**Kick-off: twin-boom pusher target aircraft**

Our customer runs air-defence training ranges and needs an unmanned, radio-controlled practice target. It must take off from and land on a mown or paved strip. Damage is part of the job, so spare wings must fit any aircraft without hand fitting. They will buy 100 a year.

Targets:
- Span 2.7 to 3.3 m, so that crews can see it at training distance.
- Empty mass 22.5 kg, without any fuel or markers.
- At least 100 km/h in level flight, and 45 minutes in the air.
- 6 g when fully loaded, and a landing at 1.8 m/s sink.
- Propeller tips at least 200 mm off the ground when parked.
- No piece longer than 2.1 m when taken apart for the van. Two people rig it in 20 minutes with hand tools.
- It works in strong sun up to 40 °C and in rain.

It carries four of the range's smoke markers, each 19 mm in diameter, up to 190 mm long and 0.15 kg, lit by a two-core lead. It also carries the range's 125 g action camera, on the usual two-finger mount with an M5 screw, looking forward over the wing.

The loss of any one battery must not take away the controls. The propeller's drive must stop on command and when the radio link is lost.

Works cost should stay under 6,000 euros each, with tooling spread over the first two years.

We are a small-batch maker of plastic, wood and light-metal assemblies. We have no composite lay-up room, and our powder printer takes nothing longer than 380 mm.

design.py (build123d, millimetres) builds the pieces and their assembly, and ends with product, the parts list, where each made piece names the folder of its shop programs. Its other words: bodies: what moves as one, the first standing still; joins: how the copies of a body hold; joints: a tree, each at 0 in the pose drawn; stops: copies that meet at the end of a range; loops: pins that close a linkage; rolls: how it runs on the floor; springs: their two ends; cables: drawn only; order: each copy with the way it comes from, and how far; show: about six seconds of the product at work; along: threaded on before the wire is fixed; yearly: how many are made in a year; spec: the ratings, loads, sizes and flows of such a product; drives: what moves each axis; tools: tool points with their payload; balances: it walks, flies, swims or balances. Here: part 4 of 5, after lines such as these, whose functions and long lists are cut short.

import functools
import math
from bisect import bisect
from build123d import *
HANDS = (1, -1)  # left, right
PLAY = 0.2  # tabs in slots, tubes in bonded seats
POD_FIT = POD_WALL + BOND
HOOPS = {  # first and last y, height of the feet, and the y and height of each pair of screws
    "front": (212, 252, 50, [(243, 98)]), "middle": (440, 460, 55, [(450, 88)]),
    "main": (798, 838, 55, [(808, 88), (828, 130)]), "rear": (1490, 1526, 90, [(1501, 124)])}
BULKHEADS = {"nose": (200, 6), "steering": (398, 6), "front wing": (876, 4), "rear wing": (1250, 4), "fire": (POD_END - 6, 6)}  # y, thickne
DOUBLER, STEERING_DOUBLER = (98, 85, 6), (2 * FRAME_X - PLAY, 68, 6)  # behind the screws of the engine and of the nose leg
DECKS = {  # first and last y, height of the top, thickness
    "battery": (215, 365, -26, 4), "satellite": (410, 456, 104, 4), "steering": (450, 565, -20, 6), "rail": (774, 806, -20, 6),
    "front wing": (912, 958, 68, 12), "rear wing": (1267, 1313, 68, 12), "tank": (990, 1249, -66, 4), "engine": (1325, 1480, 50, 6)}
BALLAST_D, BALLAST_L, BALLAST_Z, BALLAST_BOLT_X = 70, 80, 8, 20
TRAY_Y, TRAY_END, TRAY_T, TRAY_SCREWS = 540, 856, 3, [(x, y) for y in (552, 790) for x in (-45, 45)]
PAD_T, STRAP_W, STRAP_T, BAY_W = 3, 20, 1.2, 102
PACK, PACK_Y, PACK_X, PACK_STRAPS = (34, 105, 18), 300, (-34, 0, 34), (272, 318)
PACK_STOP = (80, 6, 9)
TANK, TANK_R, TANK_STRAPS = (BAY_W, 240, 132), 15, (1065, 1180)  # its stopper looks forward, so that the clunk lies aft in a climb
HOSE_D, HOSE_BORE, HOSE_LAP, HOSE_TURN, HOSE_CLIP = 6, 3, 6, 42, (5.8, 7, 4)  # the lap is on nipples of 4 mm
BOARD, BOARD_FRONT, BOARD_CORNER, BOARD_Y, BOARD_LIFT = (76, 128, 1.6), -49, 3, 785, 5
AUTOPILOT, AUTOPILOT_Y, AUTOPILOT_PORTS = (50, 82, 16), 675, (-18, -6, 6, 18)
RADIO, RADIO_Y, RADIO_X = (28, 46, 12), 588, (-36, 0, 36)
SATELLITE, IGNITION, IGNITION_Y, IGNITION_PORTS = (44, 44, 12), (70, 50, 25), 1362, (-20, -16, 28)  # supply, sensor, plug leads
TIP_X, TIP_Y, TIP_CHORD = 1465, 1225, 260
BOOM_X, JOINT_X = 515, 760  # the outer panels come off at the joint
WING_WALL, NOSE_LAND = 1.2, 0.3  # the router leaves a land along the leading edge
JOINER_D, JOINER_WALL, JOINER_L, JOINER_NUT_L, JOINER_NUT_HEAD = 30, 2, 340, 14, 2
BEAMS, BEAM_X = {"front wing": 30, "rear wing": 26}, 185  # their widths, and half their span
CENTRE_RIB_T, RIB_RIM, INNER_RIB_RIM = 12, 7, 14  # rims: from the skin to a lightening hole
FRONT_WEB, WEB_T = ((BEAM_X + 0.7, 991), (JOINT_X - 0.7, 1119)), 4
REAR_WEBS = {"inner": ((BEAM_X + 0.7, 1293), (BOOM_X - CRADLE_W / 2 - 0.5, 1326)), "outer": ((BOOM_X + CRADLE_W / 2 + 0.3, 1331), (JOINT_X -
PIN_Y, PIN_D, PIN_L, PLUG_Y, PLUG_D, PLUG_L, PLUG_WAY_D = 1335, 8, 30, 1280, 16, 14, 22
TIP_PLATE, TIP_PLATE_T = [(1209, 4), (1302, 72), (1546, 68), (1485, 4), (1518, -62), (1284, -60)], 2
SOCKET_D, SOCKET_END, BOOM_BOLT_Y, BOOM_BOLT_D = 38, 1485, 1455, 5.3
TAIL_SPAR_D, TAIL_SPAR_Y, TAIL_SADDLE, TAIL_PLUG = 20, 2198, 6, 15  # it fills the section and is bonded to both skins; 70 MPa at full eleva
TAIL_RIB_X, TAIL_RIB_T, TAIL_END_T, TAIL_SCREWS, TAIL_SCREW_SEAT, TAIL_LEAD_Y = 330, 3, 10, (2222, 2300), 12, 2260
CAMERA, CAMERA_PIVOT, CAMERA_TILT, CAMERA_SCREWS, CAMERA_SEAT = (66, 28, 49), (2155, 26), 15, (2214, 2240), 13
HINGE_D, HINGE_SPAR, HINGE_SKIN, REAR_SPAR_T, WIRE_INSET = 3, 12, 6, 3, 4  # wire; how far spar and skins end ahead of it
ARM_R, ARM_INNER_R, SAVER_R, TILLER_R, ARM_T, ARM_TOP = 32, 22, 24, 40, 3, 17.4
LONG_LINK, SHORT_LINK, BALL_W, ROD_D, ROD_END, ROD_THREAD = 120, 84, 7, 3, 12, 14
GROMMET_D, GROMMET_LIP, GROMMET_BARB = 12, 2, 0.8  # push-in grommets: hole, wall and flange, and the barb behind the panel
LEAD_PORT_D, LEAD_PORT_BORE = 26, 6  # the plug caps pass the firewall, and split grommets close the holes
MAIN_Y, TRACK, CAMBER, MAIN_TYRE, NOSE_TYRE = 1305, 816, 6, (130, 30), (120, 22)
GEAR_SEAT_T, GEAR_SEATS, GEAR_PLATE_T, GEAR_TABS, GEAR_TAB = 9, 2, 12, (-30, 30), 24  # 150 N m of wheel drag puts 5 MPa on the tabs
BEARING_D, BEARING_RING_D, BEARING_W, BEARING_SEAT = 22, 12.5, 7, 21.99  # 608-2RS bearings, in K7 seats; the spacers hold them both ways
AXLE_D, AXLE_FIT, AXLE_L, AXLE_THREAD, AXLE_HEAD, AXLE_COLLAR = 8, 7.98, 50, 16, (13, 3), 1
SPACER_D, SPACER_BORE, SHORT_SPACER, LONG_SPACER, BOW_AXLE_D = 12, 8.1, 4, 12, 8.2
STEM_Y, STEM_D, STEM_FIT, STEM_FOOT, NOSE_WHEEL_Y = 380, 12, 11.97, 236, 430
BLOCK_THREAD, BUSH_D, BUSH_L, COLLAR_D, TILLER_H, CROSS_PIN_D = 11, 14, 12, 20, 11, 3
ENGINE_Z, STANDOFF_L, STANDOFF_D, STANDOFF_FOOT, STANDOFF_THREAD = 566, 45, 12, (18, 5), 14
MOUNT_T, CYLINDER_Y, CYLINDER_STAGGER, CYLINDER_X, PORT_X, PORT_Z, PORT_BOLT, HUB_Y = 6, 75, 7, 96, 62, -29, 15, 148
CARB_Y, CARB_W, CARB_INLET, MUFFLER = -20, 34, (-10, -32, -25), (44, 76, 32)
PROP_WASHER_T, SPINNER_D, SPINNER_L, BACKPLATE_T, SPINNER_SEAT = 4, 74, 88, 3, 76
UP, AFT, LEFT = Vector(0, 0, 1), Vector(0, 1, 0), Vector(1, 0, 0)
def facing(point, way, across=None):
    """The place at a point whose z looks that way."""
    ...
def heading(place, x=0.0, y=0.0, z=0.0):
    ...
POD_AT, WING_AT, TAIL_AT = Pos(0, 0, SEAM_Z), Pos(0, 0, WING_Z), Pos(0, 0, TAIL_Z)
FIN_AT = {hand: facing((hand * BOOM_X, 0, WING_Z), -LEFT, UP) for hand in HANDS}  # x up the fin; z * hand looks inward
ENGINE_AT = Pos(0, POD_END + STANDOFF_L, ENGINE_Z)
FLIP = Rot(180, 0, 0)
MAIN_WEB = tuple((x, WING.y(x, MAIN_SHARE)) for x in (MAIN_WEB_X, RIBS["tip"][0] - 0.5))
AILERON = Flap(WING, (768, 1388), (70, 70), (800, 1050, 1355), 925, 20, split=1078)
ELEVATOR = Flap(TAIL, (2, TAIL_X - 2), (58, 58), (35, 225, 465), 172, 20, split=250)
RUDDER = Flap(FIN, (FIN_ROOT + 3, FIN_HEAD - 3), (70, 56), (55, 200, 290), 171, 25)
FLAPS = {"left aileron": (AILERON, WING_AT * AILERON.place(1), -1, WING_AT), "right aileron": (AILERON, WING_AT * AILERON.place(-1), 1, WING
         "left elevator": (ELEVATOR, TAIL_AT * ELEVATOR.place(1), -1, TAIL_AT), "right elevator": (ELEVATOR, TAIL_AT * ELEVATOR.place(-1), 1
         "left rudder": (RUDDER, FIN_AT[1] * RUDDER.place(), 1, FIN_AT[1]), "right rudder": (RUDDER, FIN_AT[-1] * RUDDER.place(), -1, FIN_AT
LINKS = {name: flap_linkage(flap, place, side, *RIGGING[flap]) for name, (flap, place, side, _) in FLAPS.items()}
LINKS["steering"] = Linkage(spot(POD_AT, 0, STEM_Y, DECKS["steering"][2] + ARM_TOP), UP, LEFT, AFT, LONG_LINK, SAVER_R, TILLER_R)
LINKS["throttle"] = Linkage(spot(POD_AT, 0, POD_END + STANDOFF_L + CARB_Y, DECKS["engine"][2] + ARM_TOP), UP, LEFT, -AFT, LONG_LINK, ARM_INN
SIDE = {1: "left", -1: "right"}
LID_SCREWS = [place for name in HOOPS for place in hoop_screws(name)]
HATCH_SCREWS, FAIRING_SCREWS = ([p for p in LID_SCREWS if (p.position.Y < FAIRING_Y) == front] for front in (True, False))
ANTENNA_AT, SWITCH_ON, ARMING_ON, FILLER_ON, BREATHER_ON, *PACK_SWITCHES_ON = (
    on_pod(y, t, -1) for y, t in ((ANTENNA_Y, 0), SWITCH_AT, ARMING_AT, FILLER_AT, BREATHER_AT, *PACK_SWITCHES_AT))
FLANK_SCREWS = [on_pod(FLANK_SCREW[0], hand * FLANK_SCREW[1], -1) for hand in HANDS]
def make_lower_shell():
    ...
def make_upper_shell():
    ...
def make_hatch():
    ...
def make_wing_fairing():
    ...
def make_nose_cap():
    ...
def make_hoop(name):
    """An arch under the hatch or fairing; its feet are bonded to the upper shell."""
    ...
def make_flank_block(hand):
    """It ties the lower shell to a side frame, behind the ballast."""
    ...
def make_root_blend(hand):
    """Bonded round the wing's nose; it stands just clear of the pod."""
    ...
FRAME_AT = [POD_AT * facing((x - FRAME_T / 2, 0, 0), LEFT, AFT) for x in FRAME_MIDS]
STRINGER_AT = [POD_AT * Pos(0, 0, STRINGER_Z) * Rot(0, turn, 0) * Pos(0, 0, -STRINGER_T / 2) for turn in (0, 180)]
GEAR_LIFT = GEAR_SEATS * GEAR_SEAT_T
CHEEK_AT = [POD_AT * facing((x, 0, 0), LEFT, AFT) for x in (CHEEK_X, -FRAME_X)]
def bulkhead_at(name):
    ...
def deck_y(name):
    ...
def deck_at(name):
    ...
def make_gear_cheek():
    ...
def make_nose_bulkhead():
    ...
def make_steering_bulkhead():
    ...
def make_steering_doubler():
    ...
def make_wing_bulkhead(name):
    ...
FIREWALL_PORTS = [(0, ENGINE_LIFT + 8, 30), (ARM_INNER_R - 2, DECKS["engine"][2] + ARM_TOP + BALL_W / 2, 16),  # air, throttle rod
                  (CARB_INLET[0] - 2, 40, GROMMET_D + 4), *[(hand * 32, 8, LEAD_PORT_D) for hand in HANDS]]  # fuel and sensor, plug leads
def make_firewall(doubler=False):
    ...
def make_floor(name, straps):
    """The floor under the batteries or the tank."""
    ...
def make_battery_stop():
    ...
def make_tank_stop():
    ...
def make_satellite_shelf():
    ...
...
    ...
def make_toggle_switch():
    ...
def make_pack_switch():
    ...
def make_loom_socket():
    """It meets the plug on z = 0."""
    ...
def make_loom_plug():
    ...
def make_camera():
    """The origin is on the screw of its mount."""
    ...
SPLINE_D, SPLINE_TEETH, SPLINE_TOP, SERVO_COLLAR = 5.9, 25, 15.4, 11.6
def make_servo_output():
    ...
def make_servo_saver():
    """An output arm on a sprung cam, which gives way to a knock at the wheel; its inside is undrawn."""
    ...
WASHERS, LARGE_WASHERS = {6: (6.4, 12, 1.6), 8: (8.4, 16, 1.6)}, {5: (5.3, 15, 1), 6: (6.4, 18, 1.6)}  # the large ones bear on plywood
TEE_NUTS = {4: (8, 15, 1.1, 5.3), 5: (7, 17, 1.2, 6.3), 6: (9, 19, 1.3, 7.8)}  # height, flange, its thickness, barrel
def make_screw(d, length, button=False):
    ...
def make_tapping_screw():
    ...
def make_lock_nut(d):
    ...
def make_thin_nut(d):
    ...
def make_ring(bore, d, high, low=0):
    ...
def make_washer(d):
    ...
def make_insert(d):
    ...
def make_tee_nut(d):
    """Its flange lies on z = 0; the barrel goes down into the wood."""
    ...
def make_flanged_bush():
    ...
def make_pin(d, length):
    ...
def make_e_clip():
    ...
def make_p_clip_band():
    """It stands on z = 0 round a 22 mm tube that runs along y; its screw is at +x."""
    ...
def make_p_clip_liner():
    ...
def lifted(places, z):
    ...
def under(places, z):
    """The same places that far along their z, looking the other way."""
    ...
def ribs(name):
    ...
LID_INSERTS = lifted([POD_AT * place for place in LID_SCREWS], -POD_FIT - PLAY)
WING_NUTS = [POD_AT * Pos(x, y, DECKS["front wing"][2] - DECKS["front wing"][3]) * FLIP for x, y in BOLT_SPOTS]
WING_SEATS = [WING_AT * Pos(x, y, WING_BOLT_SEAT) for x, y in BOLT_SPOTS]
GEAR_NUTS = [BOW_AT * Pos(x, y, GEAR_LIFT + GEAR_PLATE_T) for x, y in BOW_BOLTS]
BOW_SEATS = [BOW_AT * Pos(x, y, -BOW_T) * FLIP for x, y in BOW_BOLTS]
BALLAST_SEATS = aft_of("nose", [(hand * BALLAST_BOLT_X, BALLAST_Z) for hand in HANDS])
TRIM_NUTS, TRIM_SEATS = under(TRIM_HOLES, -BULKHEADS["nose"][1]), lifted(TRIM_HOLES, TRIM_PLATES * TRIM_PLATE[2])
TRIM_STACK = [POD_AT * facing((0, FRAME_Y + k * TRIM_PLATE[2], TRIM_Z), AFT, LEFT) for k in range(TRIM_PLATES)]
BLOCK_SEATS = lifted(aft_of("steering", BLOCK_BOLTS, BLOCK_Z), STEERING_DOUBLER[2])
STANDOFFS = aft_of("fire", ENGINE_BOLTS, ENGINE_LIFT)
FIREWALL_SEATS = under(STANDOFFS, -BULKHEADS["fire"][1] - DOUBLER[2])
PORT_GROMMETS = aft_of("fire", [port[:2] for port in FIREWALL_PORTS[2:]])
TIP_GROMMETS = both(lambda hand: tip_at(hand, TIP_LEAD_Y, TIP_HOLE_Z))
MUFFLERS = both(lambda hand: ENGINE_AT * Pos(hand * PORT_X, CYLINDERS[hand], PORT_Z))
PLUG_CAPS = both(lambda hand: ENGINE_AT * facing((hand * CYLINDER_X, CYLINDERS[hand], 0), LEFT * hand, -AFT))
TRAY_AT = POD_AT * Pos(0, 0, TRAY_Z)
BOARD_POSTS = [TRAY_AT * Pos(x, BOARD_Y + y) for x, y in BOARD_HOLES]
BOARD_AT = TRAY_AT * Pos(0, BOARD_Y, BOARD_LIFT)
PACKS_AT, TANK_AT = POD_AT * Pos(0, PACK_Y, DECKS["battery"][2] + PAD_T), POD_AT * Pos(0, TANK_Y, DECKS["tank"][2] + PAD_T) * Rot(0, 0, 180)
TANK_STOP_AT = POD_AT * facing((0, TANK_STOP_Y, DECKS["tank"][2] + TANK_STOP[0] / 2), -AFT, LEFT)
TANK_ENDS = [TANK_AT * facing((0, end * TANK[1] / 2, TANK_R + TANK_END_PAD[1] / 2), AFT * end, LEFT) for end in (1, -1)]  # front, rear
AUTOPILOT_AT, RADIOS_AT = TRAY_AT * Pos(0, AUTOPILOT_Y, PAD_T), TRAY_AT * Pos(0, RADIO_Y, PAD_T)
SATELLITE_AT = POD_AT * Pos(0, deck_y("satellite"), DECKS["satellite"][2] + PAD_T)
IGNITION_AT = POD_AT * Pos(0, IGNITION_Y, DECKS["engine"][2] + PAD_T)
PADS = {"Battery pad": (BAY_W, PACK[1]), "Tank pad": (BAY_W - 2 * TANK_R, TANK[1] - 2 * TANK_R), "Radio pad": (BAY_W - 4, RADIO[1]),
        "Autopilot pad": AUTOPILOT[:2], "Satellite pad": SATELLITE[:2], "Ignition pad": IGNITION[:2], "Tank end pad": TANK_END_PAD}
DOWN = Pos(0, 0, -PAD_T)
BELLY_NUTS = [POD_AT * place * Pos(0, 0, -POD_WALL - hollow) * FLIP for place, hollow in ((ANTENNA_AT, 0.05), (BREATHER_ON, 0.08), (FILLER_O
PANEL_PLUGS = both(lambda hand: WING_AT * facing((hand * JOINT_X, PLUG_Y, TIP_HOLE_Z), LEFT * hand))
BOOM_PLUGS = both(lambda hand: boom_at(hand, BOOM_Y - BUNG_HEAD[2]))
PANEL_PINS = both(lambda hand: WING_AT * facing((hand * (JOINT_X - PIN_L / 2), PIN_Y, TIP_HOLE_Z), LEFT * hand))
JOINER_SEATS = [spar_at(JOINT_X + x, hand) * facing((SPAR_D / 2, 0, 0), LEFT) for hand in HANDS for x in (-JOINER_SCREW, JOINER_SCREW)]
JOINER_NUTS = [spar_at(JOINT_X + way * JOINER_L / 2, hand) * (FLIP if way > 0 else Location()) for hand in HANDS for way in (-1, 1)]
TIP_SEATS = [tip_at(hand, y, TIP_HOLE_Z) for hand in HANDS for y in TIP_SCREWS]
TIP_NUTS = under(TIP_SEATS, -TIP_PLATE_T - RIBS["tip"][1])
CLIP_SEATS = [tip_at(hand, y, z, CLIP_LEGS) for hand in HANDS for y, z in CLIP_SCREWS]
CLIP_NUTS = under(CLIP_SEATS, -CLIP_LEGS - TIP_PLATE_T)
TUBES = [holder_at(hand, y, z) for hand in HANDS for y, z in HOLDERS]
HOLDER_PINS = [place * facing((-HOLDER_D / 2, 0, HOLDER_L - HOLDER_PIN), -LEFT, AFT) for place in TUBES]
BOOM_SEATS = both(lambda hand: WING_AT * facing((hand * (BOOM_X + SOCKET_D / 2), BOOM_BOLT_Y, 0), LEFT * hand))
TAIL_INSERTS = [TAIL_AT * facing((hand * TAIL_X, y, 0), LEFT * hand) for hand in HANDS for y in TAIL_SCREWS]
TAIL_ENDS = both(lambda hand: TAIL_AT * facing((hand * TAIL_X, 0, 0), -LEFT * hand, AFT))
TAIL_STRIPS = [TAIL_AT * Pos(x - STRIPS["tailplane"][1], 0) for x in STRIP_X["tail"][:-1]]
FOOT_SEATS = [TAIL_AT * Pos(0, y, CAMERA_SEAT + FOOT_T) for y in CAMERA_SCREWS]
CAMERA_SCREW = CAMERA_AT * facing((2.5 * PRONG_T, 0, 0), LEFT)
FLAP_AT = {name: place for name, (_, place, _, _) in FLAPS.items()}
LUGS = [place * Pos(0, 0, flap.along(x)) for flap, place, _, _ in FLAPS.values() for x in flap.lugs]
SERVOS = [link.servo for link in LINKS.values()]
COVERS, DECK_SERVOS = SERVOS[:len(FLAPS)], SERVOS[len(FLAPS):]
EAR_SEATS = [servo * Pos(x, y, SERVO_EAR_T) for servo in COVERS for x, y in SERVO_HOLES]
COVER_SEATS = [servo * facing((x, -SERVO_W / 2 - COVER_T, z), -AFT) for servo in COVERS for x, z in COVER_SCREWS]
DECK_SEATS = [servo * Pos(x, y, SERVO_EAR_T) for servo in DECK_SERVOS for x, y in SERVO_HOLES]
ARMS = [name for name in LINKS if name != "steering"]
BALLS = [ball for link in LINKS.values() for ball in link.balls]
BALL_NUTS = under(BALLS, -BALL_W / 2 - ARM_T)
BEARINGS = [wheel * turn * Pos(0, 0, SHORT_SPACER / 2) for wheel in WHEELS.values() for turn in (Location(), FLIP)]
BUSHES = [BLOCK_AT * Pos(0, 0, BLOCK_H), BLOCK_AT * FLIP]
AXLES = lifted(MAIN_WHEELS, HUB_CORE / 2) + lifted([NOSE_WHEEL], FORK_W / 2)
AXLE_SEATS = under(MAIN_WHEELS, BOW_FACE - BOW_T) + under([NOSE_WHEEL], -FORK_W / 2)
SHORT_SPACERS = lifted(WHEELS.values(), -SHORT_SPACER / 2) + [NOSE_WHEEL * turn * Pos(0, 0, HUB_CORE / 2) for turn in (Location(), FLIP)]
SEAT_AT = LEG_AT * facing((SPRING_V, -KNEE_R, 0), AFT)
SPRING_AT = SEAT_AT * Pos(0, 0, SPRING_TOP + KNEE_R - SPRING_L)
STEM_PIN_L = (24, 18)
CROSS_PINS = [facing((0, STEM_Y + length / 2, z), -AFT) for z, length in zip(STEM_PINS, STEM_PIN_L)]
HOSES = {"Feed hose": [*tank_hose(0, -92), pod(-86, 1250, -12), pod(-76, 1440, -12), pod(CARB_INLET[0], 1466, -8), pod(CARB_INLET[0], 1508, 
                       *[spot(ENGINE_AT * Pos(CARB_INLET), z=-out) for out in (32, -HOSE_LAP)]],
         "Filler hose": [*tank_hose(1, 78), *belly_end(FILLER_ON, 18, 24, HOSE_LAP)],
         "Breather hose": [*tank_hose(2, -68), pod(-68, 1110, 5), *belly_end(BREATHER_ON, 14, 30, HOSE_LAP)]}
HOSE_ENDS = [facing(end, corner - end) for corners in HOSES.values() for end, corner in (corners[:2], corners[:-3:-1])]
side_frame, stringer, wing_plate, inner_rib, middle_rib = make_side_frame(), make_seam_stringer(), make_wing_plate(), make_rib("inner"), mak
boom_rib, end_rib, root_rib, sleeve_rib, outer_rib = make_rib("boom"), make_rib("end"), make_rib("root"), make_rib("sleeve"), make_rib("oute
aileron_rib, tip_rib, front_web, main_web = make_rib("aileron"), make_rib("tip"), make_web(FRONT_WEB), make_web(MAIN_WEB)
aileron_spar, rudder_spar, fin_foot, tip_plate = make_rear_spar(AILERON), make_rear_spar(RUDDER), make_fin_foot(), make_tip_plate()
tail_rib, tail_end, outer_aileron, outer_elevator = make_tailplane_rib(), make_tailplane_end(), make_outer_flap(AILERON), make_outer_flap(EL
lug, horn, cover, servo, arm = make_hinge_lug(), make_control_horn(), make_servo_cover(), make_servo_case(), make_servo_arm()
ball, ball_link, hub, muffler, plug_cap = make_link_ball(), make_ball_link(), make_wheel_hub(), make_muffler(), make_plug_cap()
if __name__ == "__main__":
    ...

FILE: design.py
    gear_cheek, spar_cap, rear_web, outer_rear_web = make_gear_cheek(), make_spar_cap(), make_web(REAR_WEBS["inner"]), make_web(REAR_WEBS["outer"])
    tail_strip, fin_strip = make_nose_strip("tailplane"), make_nose_strip("fin")
    assembly = Compound(children=[
        POD_AT * make_lower_shell(),  # Lower shell-1
        POD_AT * make_upper_shell(),  # Upper shell-1
        POD_AT * make_nose_cap(),  # Nose cap-1
        POD_AT * make_hatch(),  # Hatch-1
        POD_AT * make_wing_fairing(),  # Wing fairing-1
        POD_AT * make_hoop("front"),  # Front hoop-1
        POD_AT * make_hoop("middle"),  # Middle hoop-1
        POD_AT * make_hoop("main"),  # Main hoop-1
        POD_AT * make_hoop("rear"),  # Rear hoop-1
        *[place * make_insert(3) for place in LID_INSERTS],  # Hoop insert
        *[POD_AT * place * make_screw(3, 8, True) for place in HATCH_SCREWS],  # Hatch screw
        *[POD_AT * place * make_screw(3, 8, True) for place in FAIRING_SCREWS + POST_SCREWS],  # Fairing screw
        POD_AT * make_flank_block(1),  # Left flank block-1
        POD_AT * make_flank_block(-1),  # Right flank block-1
        *[POD_AT * place * make_insert(3) for place in lifted(FLANK_SCREWS, -POD_FIT - PLAY)],  # Flank insert
        *[POD_AT * place * make_screw(3, 8, True) for place in FLANK_SCREWS],  # Flank screw
        *[place * side_frame for place in FRAME_AT],  # Side frame
        *[place * stringer for place in STRINGER_AT],  # Seam stringer
        bulkhead_at("nose") * make_nose_bulkhead(),  # Nose bulkhead-1
        bulkhead_at("steering") * make_steering_bulkhead(),  # Steering bulkhead-1
        bulkhead_at("steering") * Pos(0, 0, -STEERING_DOUBLER[2]) * make_steering_doubler(),  # Steering doubler-1
        bulkhead_at("front wing") * make_wing_bulkhead("front wing"),  # Front wing bulkhead-1
        bulkhead_at("rear wing") * make_wing_bulkhead("rear wing"),  # Rear wing bulkhead-1
        bulkhead_at("fire") * make_firewall(),  # Firewall-1
        bulkhead_at("fire") * Pos(0, 0, BULKHEADS["fire"][1]) * make_firewall(doubler=True),  # Firewall doubler-1
        PORT_GROMMETS[0] * make_grommet(FIREWALL_PORTS[2][2], BULKHEADS["fire"][1]),  # Hose grommet-1
        *[place * make_grommet(LEAD_PORT_D, BULKHEADS["fire"][1], LEAD_PORT_BORE) for place in PORT_GROMMETS[1:]],  # Lead grommet
        deck_at("battery") * make_floor("battery", PACK_STRAPS),  # Battery floor-1
        deck_at("satellite") * make_satellite_shelf(),  # Satellite shelf-1
        deck_at("steering") * make_servo_deck("steering", "steering"),  # Steering deck-1
        deck_at("rail") * make_tray_rail(),  # Tray rail-1
        deck_at("tank") * make_floor("tank", TANK_STRAPS),  # Tank floor-1
        TANK_STOP_AT * make_tank_stop(),  # Tank stop-1
        deck_at("engine") * make_servo_deck("engine", "throttle"),  # Engine deck-1
        *[deck_at(name) * wing_plate for name in BEAMS],  # Wing plate
        *[place * make_tee_nut(6) for place in WING_NUTS],  # Wing tee nut
        BOW_AT * Pos(0, 0, GEAR_LIFT) * make_gear_plate(),  # Gear plate-1
        *[BOW_AT * Pos(0, 0, k * GEAR_SEAT_T) * make_gear_seat() for k in range(GEAR_SEATS)],  # Gear seat
        *[place * gear_cheek for place in CHEEK_AT],  # Gear cheek
        *[place * make_tee_nut(6) for place in GEAR_NUTS],  # Gear tee nut
        POD_AT * facing((0, BULKHEADS["nose"][0], BALLAST_Z), -AFT, LEFT) * make_ballast(),  # Ballast-1
        *[place * make_ring(*LARGE_WASHERS[6]) for place in BALLAST_SEATS],  # Ballast washer
        *[place * make_screw(6, 20) for place in lifted(BALLAST_SEATS, LARGE_WASHERS[6][2])],  # Ballast screw
        *[place * make_tee_nut(5) for place in TRIM_NUTS],  # Trim tee nut
        *[place * make_trim_plate() for place in TRIM_STACK],  # Trim plate
        *[place * make_screw(5, 25) for place in TRIM_SEATS],  # Trim screw

        TRAY_AT * Pos(0, 0, -TRAY_T) * make_equipment_tray(),  # Equipment tray-1
        *[TRAY_AT * Pos(x, y) * make_tapping_screw() for x, y in TRAY_SCREWS],  # Tray screw
        BOARD_AT * make_distribution_board(),  # Distribution board-1
        *[place * make_ring(3.2, 6, BOARD_LIFT) for place in BOARD_POSTS],  # Board spacer
        *[place * make_screw(3, 16) for place in lifted(BOARD_POSTS, BOARD_LIFT + BOARD[2])],  # Board screw
        *[place * make_lock_nut(3) for place in under(BOARD_POSTS, -TRAY_T)],  # Board nut
        AUTOPILOT_AT * DOWN * make_pad(*PADS["Autopilot pad"]),  # Autopilot pad-1
        AUTOPILOT_AT * make_case(AUTOPILOT, 3, [(0, 1, 36), *[(x, -1, 9) for x in AUTOPILOT_PORTS]]),  # Autopilot-1
        RADIOS_AT * DOWN * make_pad(*PADS["Radio pad"]),  # Radio pad-1
        *[RADIOS_AT * Pos(x, 0) * make_case(RADIO, 2, [(0, 1, 9)]) for x in RADIO_X[::2]],  # Receiver
        RADIOS_AT * make_case(RADIO, 2, [(0, 1, 9), (0, -1, 5)]),  # Telemetry radio-1
        SATELLITE_AT * DOWN * make_pad(*PADS["Satellite pad"]),  # Satellite pad-1
        SATELLITE_AT * make_case(SATELLITE, 3, [(0, 1, 9)]),  # Satellite receiver-1
        IGNITION_AT * DOWN * make_pad(*PADS["Ignition pad"]),  # Ignition pad-1
        IGNITION_AT * make_case(IGNITION, 2, [(IGNITION_PORTS[0], -1, 9), *[(x, 1, 7) for x in (-IGNITION_PORTS[2], *IGNITION_PORTS[1:])]]),  # Ignition module-1
        PACKS_AT * DOWN * make_pad(*PADS["Battery pad"]),  # Battery pad-1
        *[PACKS_AT * DOWN * Pos(0, end * (PACK[1] + PACK_STOP[1]) / 2) * make_battery_stop() for end in (-1, 1)],  # Battery stop
        *[PACKS_AT * Pos(x, 0) * make_case(PACK, 2, [(0, -1, 9)]) for x in PACK_X[1:]],  # Battery
        PACKS_AT * Pos(PACK_X[0], 0) * make_case(PACK, 2, [(0, -1, 9)]),  # Ignition battery-1
        *[deck_at("battery") * Pos(0, y - deck_y("battery")) * make_strap(DECKS["battery"][3] + PAD_T + PACK[2], 2) for y in PACK_STRAPS],  # Battery strap
        TANK_AT * DOWN * make_pad(*PADS["Tank pad"]),  # Tank pad-1
        *[place * make_pad(*PADS["Tank end pad"]) for place in TANK_ENDS],  # Tank end pad
        TANK_AT * make_fuel_tank(),  # Fuel tank-1
        *[deck_at("tank") * Pos(0, y - deck_y("tank")) * make_strap(DECKS["tank"][3] + PAD_T + TANK[2], TANK_R) for y in TANK_STRAPS],  # Tank strap
        POD_AT * ANTENNA_AT * make_antenna(),  # Antenna-1
        POD_AT * SWITCH_ON * make_toggle_switch(),  # Ignition switch-1
        POD_AT * ARMING_ON * make_toggle_switch(),  # Arming switch-1
        *[POD_AT * place * make_thin_nut(6) for place in (SWITCH_ON, ARMING_ON)],  # Switch nut
        *[POD_AT * place * make_pack_switch() for place in PACK_SWITCHES_ON],  # Pack switch
        *[POD_AT * place * make_thin_nut(12) for place in PACK_SWITCHES_ON],  # Pack switch nut
        POD_AT * FILLER_ON * make_fuel_filler(),  # Fuel filler-1
        POD_AT * BREATHER_ON * make_breather(),  # Tank breather-1
        *[place * make_thin_nut(6) for place in BELLY_NUTS[:2]],  # Fitting nut
        BELLY_NUTS[2] * make_thin_nut(10),  # Filler nut-1
        make_hose(HOSES["Feed hose"]),  # Feed hose-1
        make_hose(HOSES["Filler hose"]),  # Filler hose-1
        make_hose(HOSES["Breather hose"]),  # Breather hose-1
        *[place * make_ring(*HOSE_CLIP, 1) for place in HOSE_ENDS],  # Hose clip

        *[place * make_engine_standoff() for place in STANDOFFS],  # Engine standoff
        *[place * make_ring(*LARGE_WASHERS[5]) for place in FIREWALL_SEATS],  # Firewall washer
        *[place * make_screw(5, 25) for place in lifted(FIREWALL_SEATS, LARGE_WASHERS[5][2])],  # Firewall screw
        *[place * make_screw(5, 16) for place in lifted(STANDOFFS, STANDOFF_L + MOUNT_T)],  # Engine screw
        ENGINE_AT * make_engine_crankcase(),  # Engine crankcase-1
        PROP_AT * make_engine_crankshaft(),  # Engine crankshaft-1
        ENGINE_AT * make_carburettor(),  # Carburettor-1
        ENGINE_AT * Pos(0, CARB_Y, 0) * make_throttle_lever(),  # Throttle lever-1
        *[place * plug_cap for place in PLUG_CAPS],  # Plug cap
        *[place * muffler for place in MUFFLERS],  # Muffler
        *[ENGINE_AT * Pos(x, y, PORT_Z - MUFFLER[2]) * FLIP * make_screw(5, 40) for x, y in PORT_BOLTS],  # Muffler screw
        PROP_AT * make_spinner_backplate(),  # Spinner backplate-1
        PROP_AT * Pos(0, 0, BACKPLATE_T) * make_propeller(),  # Propeller-1
        PROP_AT * Pos(0, 0, PROP_STACK - PROP_WASHER_T) * make_propeller_washer(),  # Propeller washer-1
        *[PROP_AT * Pos(x, y, PROP_STACK) * make_screw(5, 45) for x, y in PROP_BOLTS],  # Propeller bolt
        PROP_AT * make_spinner_cone(),  # Spinner cone-1
        PROP_AT * Pos(0, 0, SPINNER_SEAT) * make_screw(5, 50),  # Spinner screw-1

        BOW_AT * make_main_gear_bow(),  # Main gear bow-1
        *[place * make_washer(6) for place in BOW_SEATS],  # Bow washer
        *[place * make_screw(6, 40) for place in lifted(BOW_SEATS, WASHERS[6][2])],  # Bow bolt
        *[place * hub for place in MAIN_WHEELS],  # Main hub
        NOSE_WHEEL * hub,  # Nose hub-1
        *[place * make_tyre(*MAIN_TYRE) for place in MAIN_WHEELS],  # Main tyre
        NOSE_WHEEL * make_tyre(*NOSE_TYRE),  # Nose tyre-1
        *[place * make_ring(AXLE_D, BEARING_RING_D, BEARING_W) for place in BEARINGS],  # Bearing inner ring
        *[place * make_ring(BEARING_RING_D + 0.1, BEARING_D, BEARING_W) for place in BEARINGS],  # Bearing outer ring
        *[place * make_spacer(SHORT_SPACER) for place in SHORT_SPACERS],  # Short spacer
        *[place * make_spacer(LONG_SPACER) for place in lifted(MAIN_WHEELS, BOW_FACE)],  # Long spacer
        *[place * make_axle() for place in AXLES],  # Axle
        *[place * make_washer(8) for place in AXLE_SEATS],  # Axle washer
        *[place * make_lock_nut(8) for place in lifted(AXLE_SEATS, WASHERS[8][2])],  # Axle nut
        BLOCK_AT * make_steering_block(),  # Steering block-1
        *[place * make_flanged_bush() for place in BUSHES],  # Steering bush
        *[place * make_ring(*LARGE_WASHERS[5]) for place in BLOCK_SEATS],  # Block washer
        *[place * make_screw(5, 22) for place in lifted(BLOCK_SEATS, LARGE_WASHERS[5][2])],  # Block screw
        Pos(0, STEM_Y, STEM_FOOT) * make_nose_stem(),  # Nose stem-1
        Pos(0, STEM_Y, TILLER_Z + TILLER_H) * make_tiller(),  # Tiller-1
        CROSS_PINS[0] * make_pin(CROSS_PIN_D, STEM_PIN_L[0]),  # Leg pin-1
        CROSS_PINS[1] * make_pin(CROSS_PIN_D, STEM_PIN_L[1]),  # Stem pin-1
        LEG_AT * make_nose_leg(),  # Nose leg-1
        LEG_AT * make_nose_fork(),  # Nose fork-1
        SEAT_AT * make_spring_seat(),  # Spring seat-1
        LEG_AT * Pos(0, 0, FORK_W / 2) * make_knee_pin(),  # Knee pin-1
        LEG_AT * Pos(0, 0, FORK_W / 2 - KNEE_CLIP_Z) * make_e_clip(),  # Knee clip-1
        SPRING_AT * make_nose_spring(),  # Nose spring-1

        WING_AT * make_centre_skin(1),  # Centre upper skin-1
        WING_AT * make_centre_skin(-1),  # Centre lower skin-1
        WING_AT * make_root_blend(1),  # Left root blend-1
        WING_AT * make_root_blend(-1),  # Right root blend-1
        WING_AT * make_wing_beam("front wing"),  # Front beam-1
        WING_AT * make_wing_beam("rear wing"),  # Rear beam-1
        *[place * make_washer(6) for place in WING_SEATS],  # Wing washer
        *[place * make_screw(6, 65) for place in lifted(WING_SEATS, WASHERS[6][2])],  # Wing bolt
        *[WING_AT * place * make_insert(4) for place in lifted(SKIN_SCREWS, -WING_WALL - PLAY)],  # Beam insert
        *[POD_AT * place * make_insert(3) for place in lifted(POST_SCREWS, -POD_FIT - PLAY)],  # Post insert
        *[WING_AT * place * make_screw(4, 8, True) for place in SKIN_SCREWS],  # Skin screw
        spar_at(-JOINT_X, 1) * make_spar_tube(),  # Spar tube-1
        WING_AT * rib_at(-CENTRE_RIB_T / 2, CENTRE_RIB_T, 1) * make_centre_rib(),  # Centre rib-1
        *[place * inner_rib for place in ribs("inner")],  # Inner rib
        *[place * middle_rib for place in ribs("middle")],  # Middle rib
        *[place * boom_rib for place in ribs("boom")],  # Boom rib
        *[place * end_rib for place in ribs("end")],  # End rib
        *[WING_AT * web_at(FRONT_WEB, WEB_T, hand) * front_web for hand in HANDS],  # Front web
        *[WING_AT * web_at(REAR_WEBS["inner"], WEB_T, hand) * rear_web for hand in HANDS],  # Rear web
        *[WING_AT * web_at(REAR_WEBS["outer"], WEB_T, hand) * outer_rear_web for hand in HANDS],  # Outer rear web
        WING_AT * make_nose_strip("inner", 1),  # Left inner strip-1
        WING_AT * make_nose_strip("inner", -1),  # Right inner strip-1
        WING_AT * make_nose_strip("boom", 1),  # Left boom strip-1
        WING_AT * make_nose_strip("boom", -1),  # Right boom strip-1
        WING_AT * make_boom_cradle(1),  # Left boom cradle-1
        WING_AT * make_boom_cradle(-1),  # Right boom cradle-1
        *[boom_at(hand) * make_boom_socket() for hand in HANDS],  # Boom socket
        *[place * make_loom_socket() for place in PANEL_PLUGS + BOOM_PLUGS],  # Loom socket
        *[place * make_loom_plug() for place in PANEL_PLUGS + BOOM_PLUGS],  # Loom plug
        *[spar_at(JOINT_X - JOINER_L / 2, hand) * make_wing_joiner() for hand in HANDS],  # Wing joiner
        *[place * make_joiner_nut() for place in JOINER_NUTS],  # Joiner nut
        *[place * make_screw(5, 16, True) for place in JOINER_SEATS],  # Joiner screw
        WING_AT * make_outer_skin(1, 1),  # Left upper skin-1
        WING_AT * make_outer_skin(1, -1),  # Left lower skin-1
        WING_AT * make_outer_skin(-1, 1),  # Right upper skin-1
        WING_AT * make_outer_skin(-1, -1),  # Right lower skin-1
        *[spar_at(JOINT_X, hand) * make_joiner_sleeve() for hand in HANDS],  # Joiner sleeve
        WING_AT * make_sleeve_block(1),  # Left sleeve block-1
        WING_AT * make_sleeve_block(-1),  # Right sleeve block-1
        *[place * root_rib for place in ribs("root")],  # Root rib
        *[place * sleeve_rib for place in ribs("sleeve")],  # Sleeve rib
        *[place * outer_rib for place in ribs("outer")],  # Outer rib
        *[place * aileron_rib for place in ribs("aileron")],  # Aileron rib
        *[place * tip_rib for place in ribs("tip")],  # Tip rib
        *[WING_AT * web_at(MAIN_WEB, WEB_T, hand) * main_web for hand in HANDS],  # Main web
        *[WING_AT * cap_at(hand, side) * spar_cap for hand in HANDS for side in (1, -1)],  # Spar cap
        WING_AT * make_nose_strip("root", 1),  # Left root strip-1
        WING_AT * make_nose_strip("root", -1),  # Right root strip-1
        WING_AT * make_nose_strip("tip", 1),  # Left tip strip-1
        WING_AT * make_nose_strip("tip", -1),  # Right tip strip-1
        *[WING_AT * web_at(REAR_SPARS[AILERON], REAR_SPAR_T, hand) * aileron_spar for hand in HANDS],  # Aileron spar
        *[place * make_pin(PIN_D, PIN_L) for place in PANEL_PINS],  # Incidence pin
        *[place * make_tee_nut(4) for place in TIP_NUTS],  # Tip tee nut
        *[WING_AT * rib_at(TIP_X, TIP_PLATE_T, hand) * tip_plate for hand in HANDS],  # Tip plate
        *[place * make_grommet(GROMMET_D, TIP_PLATE_T) for place in TIP_GROMMETS],  # Tip grommet
        *[place * make_screw(4, 12, True) for place in TIP_SEATS],  # Tip screw
        *[place * make_holder_tube() for place in TUBES],  # Holder tube
        *[place * make_holder_nose() for place in TUBES],  # Holder nose
        *[place * make_holder_pin() for place in HOLDER_PINS],  # Holder pin
        *[place * make_p_clip_band() for place in CLIPS],  # Clip band
        *[place * make_p_clip_liner() for place in CLIPS],  # Clip liner
        *[place * make_screw(5, 12, True) for place in CLIP_SEATS],  # Clip screw
        *[place * make_lock_nut(5) for place in CLIP_NUTS],  # Clip nut

        *[boom_at(hand) * make_boom() for hand in HANDS],  # Boom
        *[boom_at(hand) * make_boom_bung() for hand in HANDS],  # Boom bung
        *[place * make_screw(5, 45) for place in BOOM_SEATS],  # Boom bolt
        *[place * make_lock_nut(5) for place in under(BOOM_SEATS, -SOCKET_D)],  # Boom nut
        *[FIN_AT[hand] * fin_foot for hand in HANDS],  # Fin foot

        *[FIN_AT[hand] * FIN_SPAR_AT * make_fin_spar() for hand in HANDS],  # Fin spar
        *[FIN_AT[hand] * web_at(REAR_SPARS[RUDDER], REAR_SPAR_T) * rudder_spar for hand in HANDS],  # Rudder spar
        *[FIN_AT[hand] * fin_strip for hand in HANDS],  # Fin strip
        FIN_AT[1] * make_fin_head(1),  # Left fin head-1
        FIN_AT[-1] * make_fin_head(-1),  # Right fin head-1
        FIN_AT[1] * make_fin_skin(1, 1),  # Left fin inner skin-1
        FIN_AT[1] * make_fin_skin(1, -1),  # Left fin outer skin-1
        FIN_AT[-1] * make_fin_skin(-1, -1),  # Right fin inner skin-1
        FIN_AT[-1] * make_fin_skin(-1, 1),  # Right fin outer skin-1
        TAIL_AT * make_tailplane_skin(1),  # Tailplane upper skin-1
        TAIL_AT * make_tailplane_skin(-1),  # Tailplane lower skin-1
        TAIL_AT * facing((-TAIL_SPAR_X, TAIL_SPAR_Y, 0), LEFT) * make_tailplane_spar(),  # Tailplane spar-1
        *[place * tail_strip for place in TAIL_STRIPS],  # Tailplane strip
        TAIL_AT * web_at(REAR_SPARS[ELEVATOR], REAR_SPAR_T) * make_rear_spar(ELEVATOR),  # Elevator spar-1
        *[TAIL_AT * rib_at(TAIL_RIB_X, TAIL_RIB_T, hand) * tail_rib for hand in HANDS],  # Tailplane rib
        *[place * tail_end for place in TAIL_ENDS],  # Tailplane end
        *[place * make_insert(4) for place in TAIL_INSERTS],  # Tailplane insert
        *[place * make_screw(4, 20) for place in lifted(TAIL_INSERTS, TAIL_SCREW_SEAT)],  # Tailplane screw
        TAIL_AT * rib_at(0, 0, 1) * make_camera_block(),  # Camera block-1
        TAIL_AT * make_camera_foot(),  # Camera foot-1
        *[place * make_screw(3, 40) for place in FOOT_SEATS],  # Foot screw
        *[place * make_lock_nut(3) for place in under(FOOT_SEATS, -2 * CAMERA_SEAT - FOOT_T)],  # Foot nut
        CAMERA_AT * make_camera(),  # Camera-1
        CAMERA_SCREW * make_screw(5, 22),  # Camera screw-1
        CAMERA_SCREW * Pos(0, 0, -5 * PRONG_T) * FLIP * make_lock_nut(5),  # Camera nut-1

        FLAP_AT["left aileron"] * make_inner_flap(AILERON, FLAPS["left aileron"][2]),  # Left inner aileron-1
        FLAP_AT["right aileron"] * make_inner_flap(AILERON, FLAPS["right aileron"][2]),  # Right inner aileron-1
        *[FLAP_AT[f"{name} aileron"] * outer_aileron for name in SIDE.values()],  # Outer aileron
        FLAP_AT["left elevator"] * make_inner_flap(ELEVATOR, FLAPS["left elevator"][2]),  # Left inner elevator-1
        FLAP_AT["right elevator"] * make_inner_flap(ELEVATOR, FLAPS["right elevator"][2]),  # Right inner elevator-1
        *[FLAP_AT[f"{name} elevator"] * outer_elevator for name in SIDE.values()],  # Outer elevator
        FLAP_AT["left rudder"] * make_rudder(FLAPS["left rudder"][2]),  # Left rudder-1
        FLAP_AT["right rudder"] * make_rudder(FLAPS["right rudder"][2]),  # Right rudder-1
        *[FLAP_AT[f"{name} aileron"] * Pos(0, 0, WIRE_INSET) * make_hinge_wire(AILERON) for name in SIDE.values()],  # Aileron hinge wire
        *[FLAP_AT[f"{name} elevator"] * Pos(0, 0, WIRE_INSET) * make_hinge_wire(ELEVATOR) for name in SIDE.values()],  # Elevator hinge wire
        *[FLAP_AT[f"{name} rudder"] * Pos(0, 0, WIRE_INSET) * make_hinge_wire(RUDDER) for name in SIDE.values()],  # Rudder hinge wire
        *[place * lug for place in LUGS],  # Hinge lug
        *[horn_at(flap, place, side) * horn for flap, place, side, _ in FLAPS.values()],  # Control horn
        LINKS["left aileron"].servo * make_servo_box("left aileron"),  # Left aileron servo box-1
        LINKS["right aileron"].servo * make_servo_box("right aileron"),  # Right aileron servo box-1
        *[LINKS[f"{name} elevator"].servo * make_servo_box("left elevator") for name in SIDE.values()],  # Elevator servo box
        LINKS["left rudder"].servo * make_servo_box("left rudder"),  # Left rudder servo box-1
        LINKS["right rudder"].servo * make_servo_box("right rudder"),  # Right rudder servo box-1
        *[place * cover for place in COVERS],  # Servo cover
        *[place * make_tapping_screw() for place in COVER_SEATS],  # Cover screw
        *[place * servo for place in SERVOS],  # Servo case
        *[place * make_servo_output() for place in SERVOS],  # Servo output
        *[LINKS[name].servo * arm for name in ARMS],  # Servo arm
        LINKS["steering"].servo * make_servo_saver(),  # Servo saver-1
        *[place * make_screw(3, 6, True) for place in lifted(SERVOS, ARM_TOP)],  # Arm screw
        *[place * make_tapping_screw() for place in EAR_SEATS],  # Servo screw
        *[place * make_tapping_screw() for place in DECK_SEATS],  # Deck screw
        *[link.rod * make_pushrod(LONG_LINK) for link in LINKS.values() if link.length == LONG_LINK],  # Long pushrod
        *[link.rod * make_pushrod(SHORT_LINK) for link in LINKS.values() if link.length == SHORT_LINK],  # Short pushrod
        *[place * ball_link for place in BALLS],  # Ball link
        *[place * ball for place in BALLS],  # Link ball
        *[place * make_screw(3, 16) for place in lifted(BALLS, BALL_W / 2)],  # Link screw
        *[place * make_lock_nut(3) for place in BALL_NUTS],  # Link nut
    ])


# ================================================================ product: pieces
PLY, ALU, STEEL, ORANGE, WHITE = "plywood", "aluminium 6061-T6", "stainless steel 303", "#ff3c14 paint", "white paint"
MADE = {  # material and finish: pieces
    ("ABS", ORANGE): ["Lower shell", "Upper shell", "Hatch", "Wing fairing", "Centre upper skin", "Centre lower skin", "Left lower skin",
                      "Right lower skin", "Left fin inner skin", "Left fin outer skin", "Right fin inner skin", "Right fin outer skin",
                      "Tailplane upper skin", "Tailplane lower skin"],
    ("ABS", WHITE): ["Left upper skin", "Right upper skin"],
    ("PA12", ORANGE): ["Nose cap", "Fin foot", "Left fin head", "Right fin head", "Left inner elevator", "Right inner elevator", "Outer elevator",
                       "Servo cover", "Camera foot", "Left root blend", "Right root blend"],
    ("PA12", WHITE): ["Left inner aileron", "Right inner aileron", "Outer aileron", "Left rudder", "Right rudder"],
    ("PA12", "white plastic"): ["Front hoop", "Middle hoop", "Main hoop", "Rear hoop", "Front beam", "Rear beam", "Left boom cradle",
                                "Right boom cradle", "Boom bung", "Tailplane end", "Camera block", "Hinge lug", "Left aileron servo box",
                                "Right aileron servo box", "Elevator servo box", "Left rudder servo box", "Right rudder servo box",
                                "Left sleeve block", "Right sleeve block", "Left flank block", "Right flank block", "Tailplane strip", "Fin strip",
                                *[f"{side} {name} strip" for side in ("Left", "Right") for name in ("inner", "boom", "root", "tip")]],
    (PLY, "birch"): ["Side frame", "Seam stringer", "Nose bulkhead", "Steering bulkhead", "Steering doubler", "Front wing bulkhead", "Rear wing bulkhead", "Firewall",
                     "Firewall doubler", "Battery floor", "Battery stop", "Satellite shelf", "Steering deck", "Tray rail", "Tank floor", "Engine deck", "Wing plate", "Gear plate",
                     "Gear seat", "Equipment tray", "Centre rib", "Inner rib", "Middle rib", "Boom rib", "End rib", "Root rib", "Sleeve rib", "Outer rib",
                     "Aileron rib", "Tip rib", "Front web", "Main web", "Aileron spar", "Rudder spar", "Elevator spar", "Tailplane rib",
                     "Gear cheek", "Tank stop", "Rear web", "Outer rear web"],
    ("spruce", "spruce"): ["Spar cap"],
    (ALU, "plain aluminium"): ["Joiner sleeve", "Joiner nut", "Tip plate", "Holder nose", "Engine standoff",
                               "Propeller washer", "Steering block", "Tiller", "Nose leg", "Nose fork", "Short spacer", "Long spacer"],
    (ALU, "black anodised"): ["Boom", "Boom socket", "Main hub", "Control horn"],
    (ALU, "dark red anodised"): ["Holder tube"],
    ("aluminium 7075-T6", "plain aluminium"): ["Spar tube", "Wing joiner", "Fin spar", "Tailplane spar", "Main gear bow"],
    ("alloy steel 42CrMo4", "zinc steel"): ["Axle", "Nose stem"],  # heat-treated as sold, 30 HRC
    (STEEL, "stainless steel"): ["Knee pin", "Spring seat"],
    ("stainless steel 304", "stainless steel"): ["Aileron hinge wire", "Elevator hinge wire", "Rudder hinge wire", "Long pushrod", "Short pushrod"],
    ("mild steel S235", "zinc steel"): ["Ballast", "Trim plate"],
    ("spring steel", "blackened steel"): ["Nose spring"],
    ("foam", "dark grey plastic"): list(PADS),
    ("FR4", "green plastic"): ["Distribution board"]}
STANDARD = {  # wing bolts and the screws that go into inserts have a nylon locking patch, which these names leave out
    "ISO4762 M3x16": ["Board screw", "Link screw"], "ISO4762 M3x40": ["Foot screw"], "ISO4762 M4x20": ["Tailplane screw"],
    "ISO4762 M5x16": ["Engine screw"], "ISO4762 M5x25": ["Firewall screw", "Trim screw"], "ISO4762 M5x22": ["Block screw", "Camera screw"],
    "ISO4762 M5x40": ["Muffler screw"], "ISO4762 M5x45": ["Propeller bolt", "Boom bolt"], "ISO4762 M5x50": ["Spinner screw"],
    "ISO4762 M6x20": ["Ballast screw"], "ISO4762 M6x40": ["Bow bolt"], "ISO4762 M6x65": ["Wing bolt"],
    "ISO7380 M3x6": ["Arm screw"], "ISO7380 M3x8": ["Hatch screw", "Fairing screw", "Flank screw"], "ISO7380 M4x8": ["Skin screw"], "ISO7380 M4x12": ["Tip screw"],
    "ISO7380 M5x16": ["Joiner screw"], "ISO7380 M5x12": ["Clip screw"], "TAPPING 2.9x9.5": ["Tray screw", "Cover screw", "Servo screw", "Deck screw"],
    "ISO10511 M3": ["Board nut", "Link nut", "Foot nut"], "ISO7040 M5": ["Clip nut", "Boom nut", "Camera nut"], "ISO7040 M8": ["Axle nut"],
    "ISO7089 M6": ["Bow washer", "Wing washer"], "ISO7089 M8": ["Axle washer"],
    "INSERT M3x6": ["Hoop insert", "Flank insert", "Post insert"], "INSERT M4x8": ["Beam insert", "Tailplane insert"], "ISO2338 8x30": ["Incidence pin"], "DIN6799 5": ["Knee clip"],
    "ISO4035 M6": ["Fitting nut"], "ISO4035 M10x1": ["Filler nut"], "ISO4035 M6x0.75": ["Switch nut"], "ISO4035 M12x1": ["Pack switch nut"],
    "BEARING 608": ["Bearing inner ring", "Bearing outer ring"]}  # sealed bearings 608-2RS, greased for life
PITCHES = {3: 0.5, 4: 0.7, 5: 0.8, 6: 1, 8: 1.25, 10: 1, 12: 1}


def xyz(vector):
    return [round(value, 5) for value in Vector(vector)]


def thread(d, start, way, length, male=False):
    return {"male": male, "d": d, "pitch": PITCHES[d], "from": xyz(start), "to": xyz(Vector(start) + way * length)}


def unit(name, material, finish, grams, **more):
    return {"bought": name, "material": material, "finish": finish, "grams": grams, **more}


def tee_nut(d, grams):
    high, _, t, *_ = TEE_NUTS[d]
    return unit(f"round-base tee nut M{d} x {high}, steel, for bonding", "steel", "zinc steel", grams, threads=[thread(d, (0, 0, t), -UP, high)])


def large_washer(d, grams):
    _, outside, t = LARGE_WASHERS[d]
    return unit(f"large or penny washer ISO7093 M{d}, {outside} x {t}, zinc steel", "mild steel", "zinc steel", grams)


def hose(corners):
    length = sum((b - a).length for a, b in zip(corners, corners[1:]))
    return unit(f"petrol hose {HOSE_BORE} x {HOSE_D}, {round(length, -1):.0f} long", "rubber FKM", "#d8c23a rubber", round(0.039 * length), tube=HOSE_D)


def grommet(hole, panel, grams, bore=None):
    """One with a small bore is split, and closes round its lead."""
    return unit(f"{'split ' * bool(bore)}push-in rubber grommet for a {hole} mm hole, {hole} x {bore or hole - 2 * GROMMET_LIP}, {panel} mm panel",
                "rubber NBR", "black rubber", grams, flexible=True)


ENGINE = "two-stroke petrol motor 61 cc, flat twin, 5.2 kW at 8500 rpm, with carburettor and Hall sensor"
IGNITER = "ignition module for twin, 4.8 to 8.4 V 0.8 A, with plug caps"
SERVO = "hobby servo standard 65 g, digital, 270 deg, 3.2 N m"
BALL_JOINT, P_CLIP, SPINNER = "ball link M3, aluminium, with brass ball", "rubber-lined P-clip for 22 mm tube, long legs, M5", "spinner 74 mm, aluminium, two blades"
BLACK, BARE = "black plastic", "plain aluminium"
SERVO_RATED, SERVO_PEAK, SERVO_SPEED, SAVER_PEAK = 1.1, 3.2, 460, 3
TOGGLE = unit("toggle switch 28 V 5 A, single pole", "PA6", "zinc steel", 3, threads=[{**thread(6, (0, 0, 5), -UP, 7, True), "pitch": 0.75}])
UNITS = {
    "Engine crankcase": unit(ENGINE, "aluminium", "#8d8778 paint", 1210, threads=[thread(5, (x, y, PORT_Z), UP, 11) for x, y in PORT_BOLTS]),
    "Engine crankshaft": unit(ENGINE, "steel", BARE, 240, threads=[*[thread(5, bolt, -UP, 14) for bolt in PROP_BOLTS], thread(5, (0, 0, PROP_STACK + 3), -UP, 13)]),
    "Carburettor": unit(ENGINE, "aluminium", BARE, 102), "Throttle lever": unit(ENGINE, "brass", "brass", 8),
    "Muffler": unit("muffler for 61 cc twin, with gasket and tail pipe", "aluminium", "#6f6a62 paint", 100),
    "Ignition module": unit(IGNITER, "aluminium", BARE, 150), "Plug cap": unit(IGNITER, "steel", "blackened steel", 20),
    "Propeller": unit("propeller 22 x 10 inch, two blades, pusher, beech", "beech", "beech", 115),
    "Spinner backplate": unit(SPINNER, "aluminium", BARE, 34), "Spinner cone": unit(SPINNER, "aluminium", BARE, 56),
    "Fuel tank": unit("fuel tank 3.1 l for petrol, with stopper, clunk, vent riser and three nipples", "HDPE", "white plastic", 210),
    "Fuel filler": unit("fuel filler valve for 3 mm hose, M10 x 1", "aluminium", BARE, 4, threads=[thread(10, (0, 0, 0), -UP, 10, True)]),
    "Tank breather": unit("tank breather for 3 mm hose, M6", "aluminium", "blackened steel", 3, threads=[thread(6, (0, 0, 0), -UP, 7, True)]),
    "Battery": unit("lithium battery pack 7.4 V 3 Ah 50 A, with protection board and thermistor", "lithium polymer", "blue plastic", 160),
    "Ignition battery": unit("lithium battery pack 7.4 V 3 Ah 5 A, with protection board and thermistor", "lithium polymer", "blue plastic", 160),
    "Battery strap": unit("hook-and-loop strap 20 x 300", "webbing", BLACK, 6, flexible=True),
    "Tank strap": unit("hook-and-loop strap 20 x 550", "webbing", BLACK, 11, flexible=True),
    "Autopilot": unit("autopilot 4.8 to 8.4 V 0.5 A, 14 outputs, two supply and two voltage inputs, with gyroscopes, accelerometers, barometer and receiver changeover", "ABS", BLACK, 75),
    "Receiver": unit("radio receiver 2.4 GHz, 5 V 0.1 A, serial output", "ABS", BLACK, 17),
    "Telemetry radio": unit("telemetry radio 433 MHz, 5 V 0.3 A", "aluminium", BARE, 24),
    "Satellite receiver": unit("satellite receiver with compass, 5 V 0.1 A", "ABS", BLACK, 32),
    "Antenna": unit("whip antenna 433 MHz, on an M6 bulkhead socket", "TPU", BLACK, 22, threads=[thread(6, (0, 0, 0), -UP, 9, True)]),
    "Ignition switch": TOGGLE, "Arming switch": TOGGLE,
    "Pack switch": unit("toggle switch 12 V 50 A, single pole, with screw terminals", "PA6", "zinc steel", 35, threads=[thread(12, (0, 0, 8), -UP, 10, True)]),
    "Camera": unit("action camera with its own battery and two-finger mount", "PC", BLACK, 125),
    "Servo case": unit(SERVO, "pa6, glass-filled", BLACK, 63.8), "Servo output": unit(SERVO, "brass", "brass", 1.2, threads=[thread(3, (0, 0, SPLINE_TOP), -UP, 4.8)]),
    "Servo arm": unit("output arm 32 mm, aluminium, for a spline of 25 teeth", "aluminium", "blackened steel", 3),
    "Servo saver": unit(f"servo saver, output arm {SAVER_R} mm, gives way at {SAVER_PEAK} N m, for a spline of 25 teeth", "aluminium", "blackened steel", 7),
    "Ball link": unit(BALL_JOINT, "aluminium", "black anodised", 1.6, threads=[thread(ROD_D, (ROD_END - 2, 0, 0), LEFT, 12)]), "Link ball": unit(BALL_JOINT, "brass", "brass", 1.1),
    "Loom socket": unit("round push-pull socket 16 mm, 7 pins, 5 A, keyed, latching", "PA6", BLACK, 6),
    "Loom plug": unit("round push-pull plug 16 mm, 7 pins, 5 A, keyed, latching", "PA6", BLACK, 6),
    "Main tyre": unit("rubber tyre 130 x 30, foam-filled", "rubber", "black rubber", 190), "Nose tyre": unit("rubber tyre 120 x 22, foam-filled", "rubber", "black rubber", 120),
    "Steering bush": unit("flanged plain bush 12 x 14 x 12, flange 20, plastic", "filled pa6 with solid lubricant", "dark grey plastic", 0.94),
    "Leg pin": unit("coiled spring pin ISO 8748 3 x 24", "spring steel", "blackened steel", 0.8),
    "Stem pin": unit("coiled spring pin ISO 8748 3 x 18", "spring steel", "blackened steel", 0.6),
    "Holder pin": unit("split pin ISO 1234 3.2 x 32", "mild steel", "zinc steel", 2),
    "Board spacer": unit("aluminium round spacer M3 x 5, plain, outside 6", "aluminium", BARE, 0.27),
    "Clip band": unit(P_CLIP, "steel", "zinc steel", 8.2), "Clip liner": unit(P_CLIP, "rubber EPDM", "black rubber", 2.3, flexible=True),
    "Tip grommet": grommet(GROMMET_D, TIP_PLATE_T, 0.9), "Lead grommet": grommet(LEAD_PORT_D, 6, 6, LEAD_PORT_BORE), "Hose grommet": grommet(FIREWALL_PORTS[2][2], 6, 1.5),
    **{name: hose(corners) for name, corners in HOSES.items()},
    "Hose clip": unit("spring band clip for 6 mm hose", "spring steel", "zinc steel", 0.4),
    "Firewall washer": large_washer(5, 1.21), "Block washer": large_washer(5, 1.21), "Ballast washer": large_washer(6, 2.79),
    "Wing tee nut": tee_nut(6, 3.8), "Gear tee nut": tee_nut(6, 3.8), "Tip tee nut": tee_nut(4, 2), "Trim tee nut": tee_nut(5, 2.5)}
PIECES = {**{name: {"folder": name.lower().replace(" ", "_"), "material": material, "finish": finish} for (material, finish), names in MADE.items() for name in names},
          **{name: {"bought": size} for size, names in STANDARD.items() for name in names}, **UNITS}
PIECES["Nose hub"] = {**PIECES["Main hub"], "finish": BARE}


def one(*names, k=1):
    """The k-th copy of each piece."""
    return [f"{name}-{k}" for name in names]


def several(name, count, k=1):
    """The k-th lot of so many copies of a piece."""
    return [f"{name}-{n + 1}" for n in range((k - 1) * count, k * count)]


def join(kind, these, those):
    return [[a, b, kind] for a in these for b in those]


def paired(kind, these, those):
    return [[a, b, kind] for a, b in zip(these, those)]


# ================================================================ product: what moves
NUMBER = {name: k for k, name in enumerate(LINKS, 1)}
LINK_PIECES = ("Link ball", "Link screw", "Link nut")
SURFACES = {}  # the hollow lengths of each control surface, then its hinge wire
for k, name in enumerate(SIDE.values(), 1):
    for kind in ("aileron", "elevator"):
        SURFACES[f"{name} {kind}"] = one(f"{name.title()} inner {kind}") + one(f"Outer {kind}", f"{kind.title()} hinge wire", k=k)
    SURFACES[f"{name} rudder"] = one(f"{name.title()} rudder") + one("Rudder hinge wire", k=k)
PUSHRODS = {name: f"{'Long' if link.length == LONG_LINK else 'Short'} pushrod-{[other.length for other in LINKS.values()][:NUMBER[name]].count(link.length)}"
            for name, link in LINKS.items()}
RANGES = {**{name: flap.travel for name, (flap, *_) in FLAPS.items()}, "steering": 30, "throttle": 37.5}
SERVO_ARMS = {**dict(zip(ARMS, several("Servo arm", len(ARMS)))), "steering": "Servo saver-1"}
HUBS, TYRES = several("Main hub", 2) + one("Nose hub"), several("Main tyre", 2) + one("Nose tyre")

BODIES = {"frame": [], **{name: SURFACES[name] + one("Control horn", k=NUMBER[name]) for name in FLAPS}, "throttle": one("Throttle lever"),
          "steering": one("Nose stem", "Tiller", "Leg pin", "Stem pin", "Nose leg", "Knee pin", "Knee clip", "Nose spring"),
          "nose fork": one("Nose fork", "Spring seat") + one("Axle", "Axle washer", "Axle nut", "Short spacer", k=3) + ["Short spacer-4", "Short spacer-5"] + several("Bearing inner ring", 2, 3),
          "propeller": one("Engine crankshaft", "Spinner backplate", "Propeller", "Propeller washer", "Spinner cone", "Spinner screw") + several("Propeller bolt", 4),
          **{name: [HUBS[k], TYRES[k], *several("Bearing outer ring", 2, k + 1)] for k, name in enumerate(WHEELS)}}


def hinge(name, on, at, axis, travel=None):
    return {"name": name, "type": "hinge", "on": on, "moves": name, "at": xyz(at), "axis": xyz(axis), **({"range": travel} if travel else {})}


JOINTS, LOOPS, DRIVES = [hinge("propeller", "frame", PROP_AT.position, AFT)], [], []
for name, link in LINKS.items():
    k = NUMBER[name]
    BODIES[f"{name} servo"] = [SERVO_ARMS[name]] + one("Servo output", "Arm screw", k=k) + one(*LINK_PIECES, k=2 * k - 1)
    BODIES[f"{name} rod"] = [PUSHRODS[name], *several("Ball link", 2, k)]
    BODIES[name] += one(*LINK_PIECES, k=2 * k)
    JOINTS += [hinge(name, "frame", link.pivot, link.axis, [-RANGES[name], RANGES[name]]), hinge(f"{name} servo", "frame", link.servo.position, link.axis),
               hinge(f"{name} rod", f"{name} servo", link.balls[0].position, link.axis)]
    LOOPS.append({"between": [f"{name} rod", name], "at": xyz(link.balls[1].position), "axis": xyz(link.axis)})
    DRIVES.append({"joint": name, "by": one("Servo case", "Servo output", k=k), "rated": round(SERVO_RATED * link.ratio, 1),
                   "peak": round((SAVER_PEAK if name == "steering" else SERVO_PEAK) * link.ratio, 1), "speed": round(SERVO_SPEED / link.ratio), "brake": False})
JOINTS += [hinge("nose fork", "steering", LEG_AT.position, LEFT, [0, round(KNEE_TRAVEL, 1)]),
           *[hinge(name, "nose fork" if place is NOSE_WHEEL else "frame", place.position, heading(place, z=1)) for name, place in WHEELS.items()]]
DRIVES.append({"joint": "propeller", "by": one("Engine crankcase", "Engine crankshaft"), "rated": 5.8, "peak": 5.8, "speed": 8500 * 6, "brake": False})

# ================================================================ product: joins
FRAMES, STRINGERS, SHELLS = several("Side frame", 2), several("Seam stringer", 2), one("Lower shell", "Upper shell")
FLOORS = one("Battery floor", "Satellite shelf", "Steering deck", "Tray rail", "Tank floor", "Engine deck")
CHEEKS, SEATS, PACKS = several("Gear cheek", 2), several("Gear seat", GEAR_SEATS), several("Battery", 2) + one("Ignition battery")
CROSS_WALLS, END_WALLS = one("Steering bulkhead", "Front wing bulkhead", "Rear wing bulkhead"), one("Nose bulkhead", "Firewall")
HOOP_COPIES = one(*[f"{name.title()} hoop" for name in HOOPS])
CENTRE_SKINS, TAIL_SKINS = one("Centre lower skin", "Centre upper skin"), one("Tailplane lower skin", "Tailplane upper skin")
CENTRE_RIBS = one("Centre rib") + [copy for k in (1, 2) for copy in one("Inner rib", "Middle rib", "Boom rib", k=k) + one(f"{SIDE[HANDS[k - 1]].title()} boom cradle") + one("End rib", k=k)]
TAIL_RIBS = one("Camera block") + several("Tailplane rib", 2) + several("Tailplane end", 2)
PANEL_RIBS = ("Root rib", "Sleeve rib", "Outer rib", "Aileron rib", "Tip rib")
CENTRE_WEBS = several("Front web", 2) + several("Rear web", 2) + several("Outer rear web", 2)
CENTRE_STRIPS = one("Left inner strip", "Right inner strip", "Left boom strip", "Right boom strip")
FLANK_BLOCKS, BLENDS = one("Left flank block", "Right flank block"), one("Left root blend", "Right root blend")
# Spars, ribs and webs carry the bending without the skins. Wood is bonded bare, and varnished where fuel or water reaches it; paint and varnish are petrol-proof polyurethanes.
# Under "press", inserts are knurled and melted in, plug caps and loom plugs latch on, hoses stretch over their nipples, and split pins are bent over; under "tie", straps close by hook and loop
JOINS = [
    *join("glue", FRAMES, FLOORS + CROSS_WALLS + END_WALLS + several("Wing plate", 2) + one("Gear plate", "Tank stop")), *paired("glue", FRAMES, CHEEKS),
    *join("glue", one("Gear plate"), CHEEKS + SEATS[-1:] + one("Rear wing bulkhead")), *join("glue", CHEEKS, SEATS + one("Rear wing bulkhead")), *paired("glue", SEATS, SEATS[1:]),
    *join("glue", one("Tank floor"), one("Tank stop")), *paired("glue", several("Tank end pad", 2), one("Tank stop", "Rear wing bulkhead")),
    *join("glue", STRINGERS, CROSS_WALLS), *join("glue", SHELLS, STRINGERS + CROSS_WALLS + END_WALLS + one("Nose cap")), *join("glue", SHELLS[:1], FRAMES),
    *join("glue", SHELLS[1:], HOOP_COPIES), *paired("glue", one("Firewall", "Steering bulkhead"), one("Firewall doubler", "Steering doubler")),
    *paired("glue", FRAMES, FLANK_BLOCKS), *paired("press", FLANK_BLOCKS, several("Flank insert", 2)), *join("glue", CENTRE_SKINS, BLENDS),
    *paired("press", [copy for copy, hoop in zip(HOOP_COPIES, HOOPS.values()) for _ in 2 * hoop[3]], several("Hoop insert", len(LID_SCREWS))),
    *join("glue", one("Gear plate"), several("Gear tee nut", 4)), *join("glue", one("Nose bulkhead"), several("Trim tee nut", 2)),
    *paired("glue", one(*PADS), one("Battery floor", "Tank floor", "Equipment tray", "Equipment tray", "Satellite shelf", "Engine deck")),
    *paired("glue", one("Autopilot pad", "Satellite pad", "Ignition pad"), one("Autopilot", "Satellite receiver", "Ignition module")),
    *join("glue", one("Radio pad"), several("Receiver", 2) + one("Telemetry radio")),
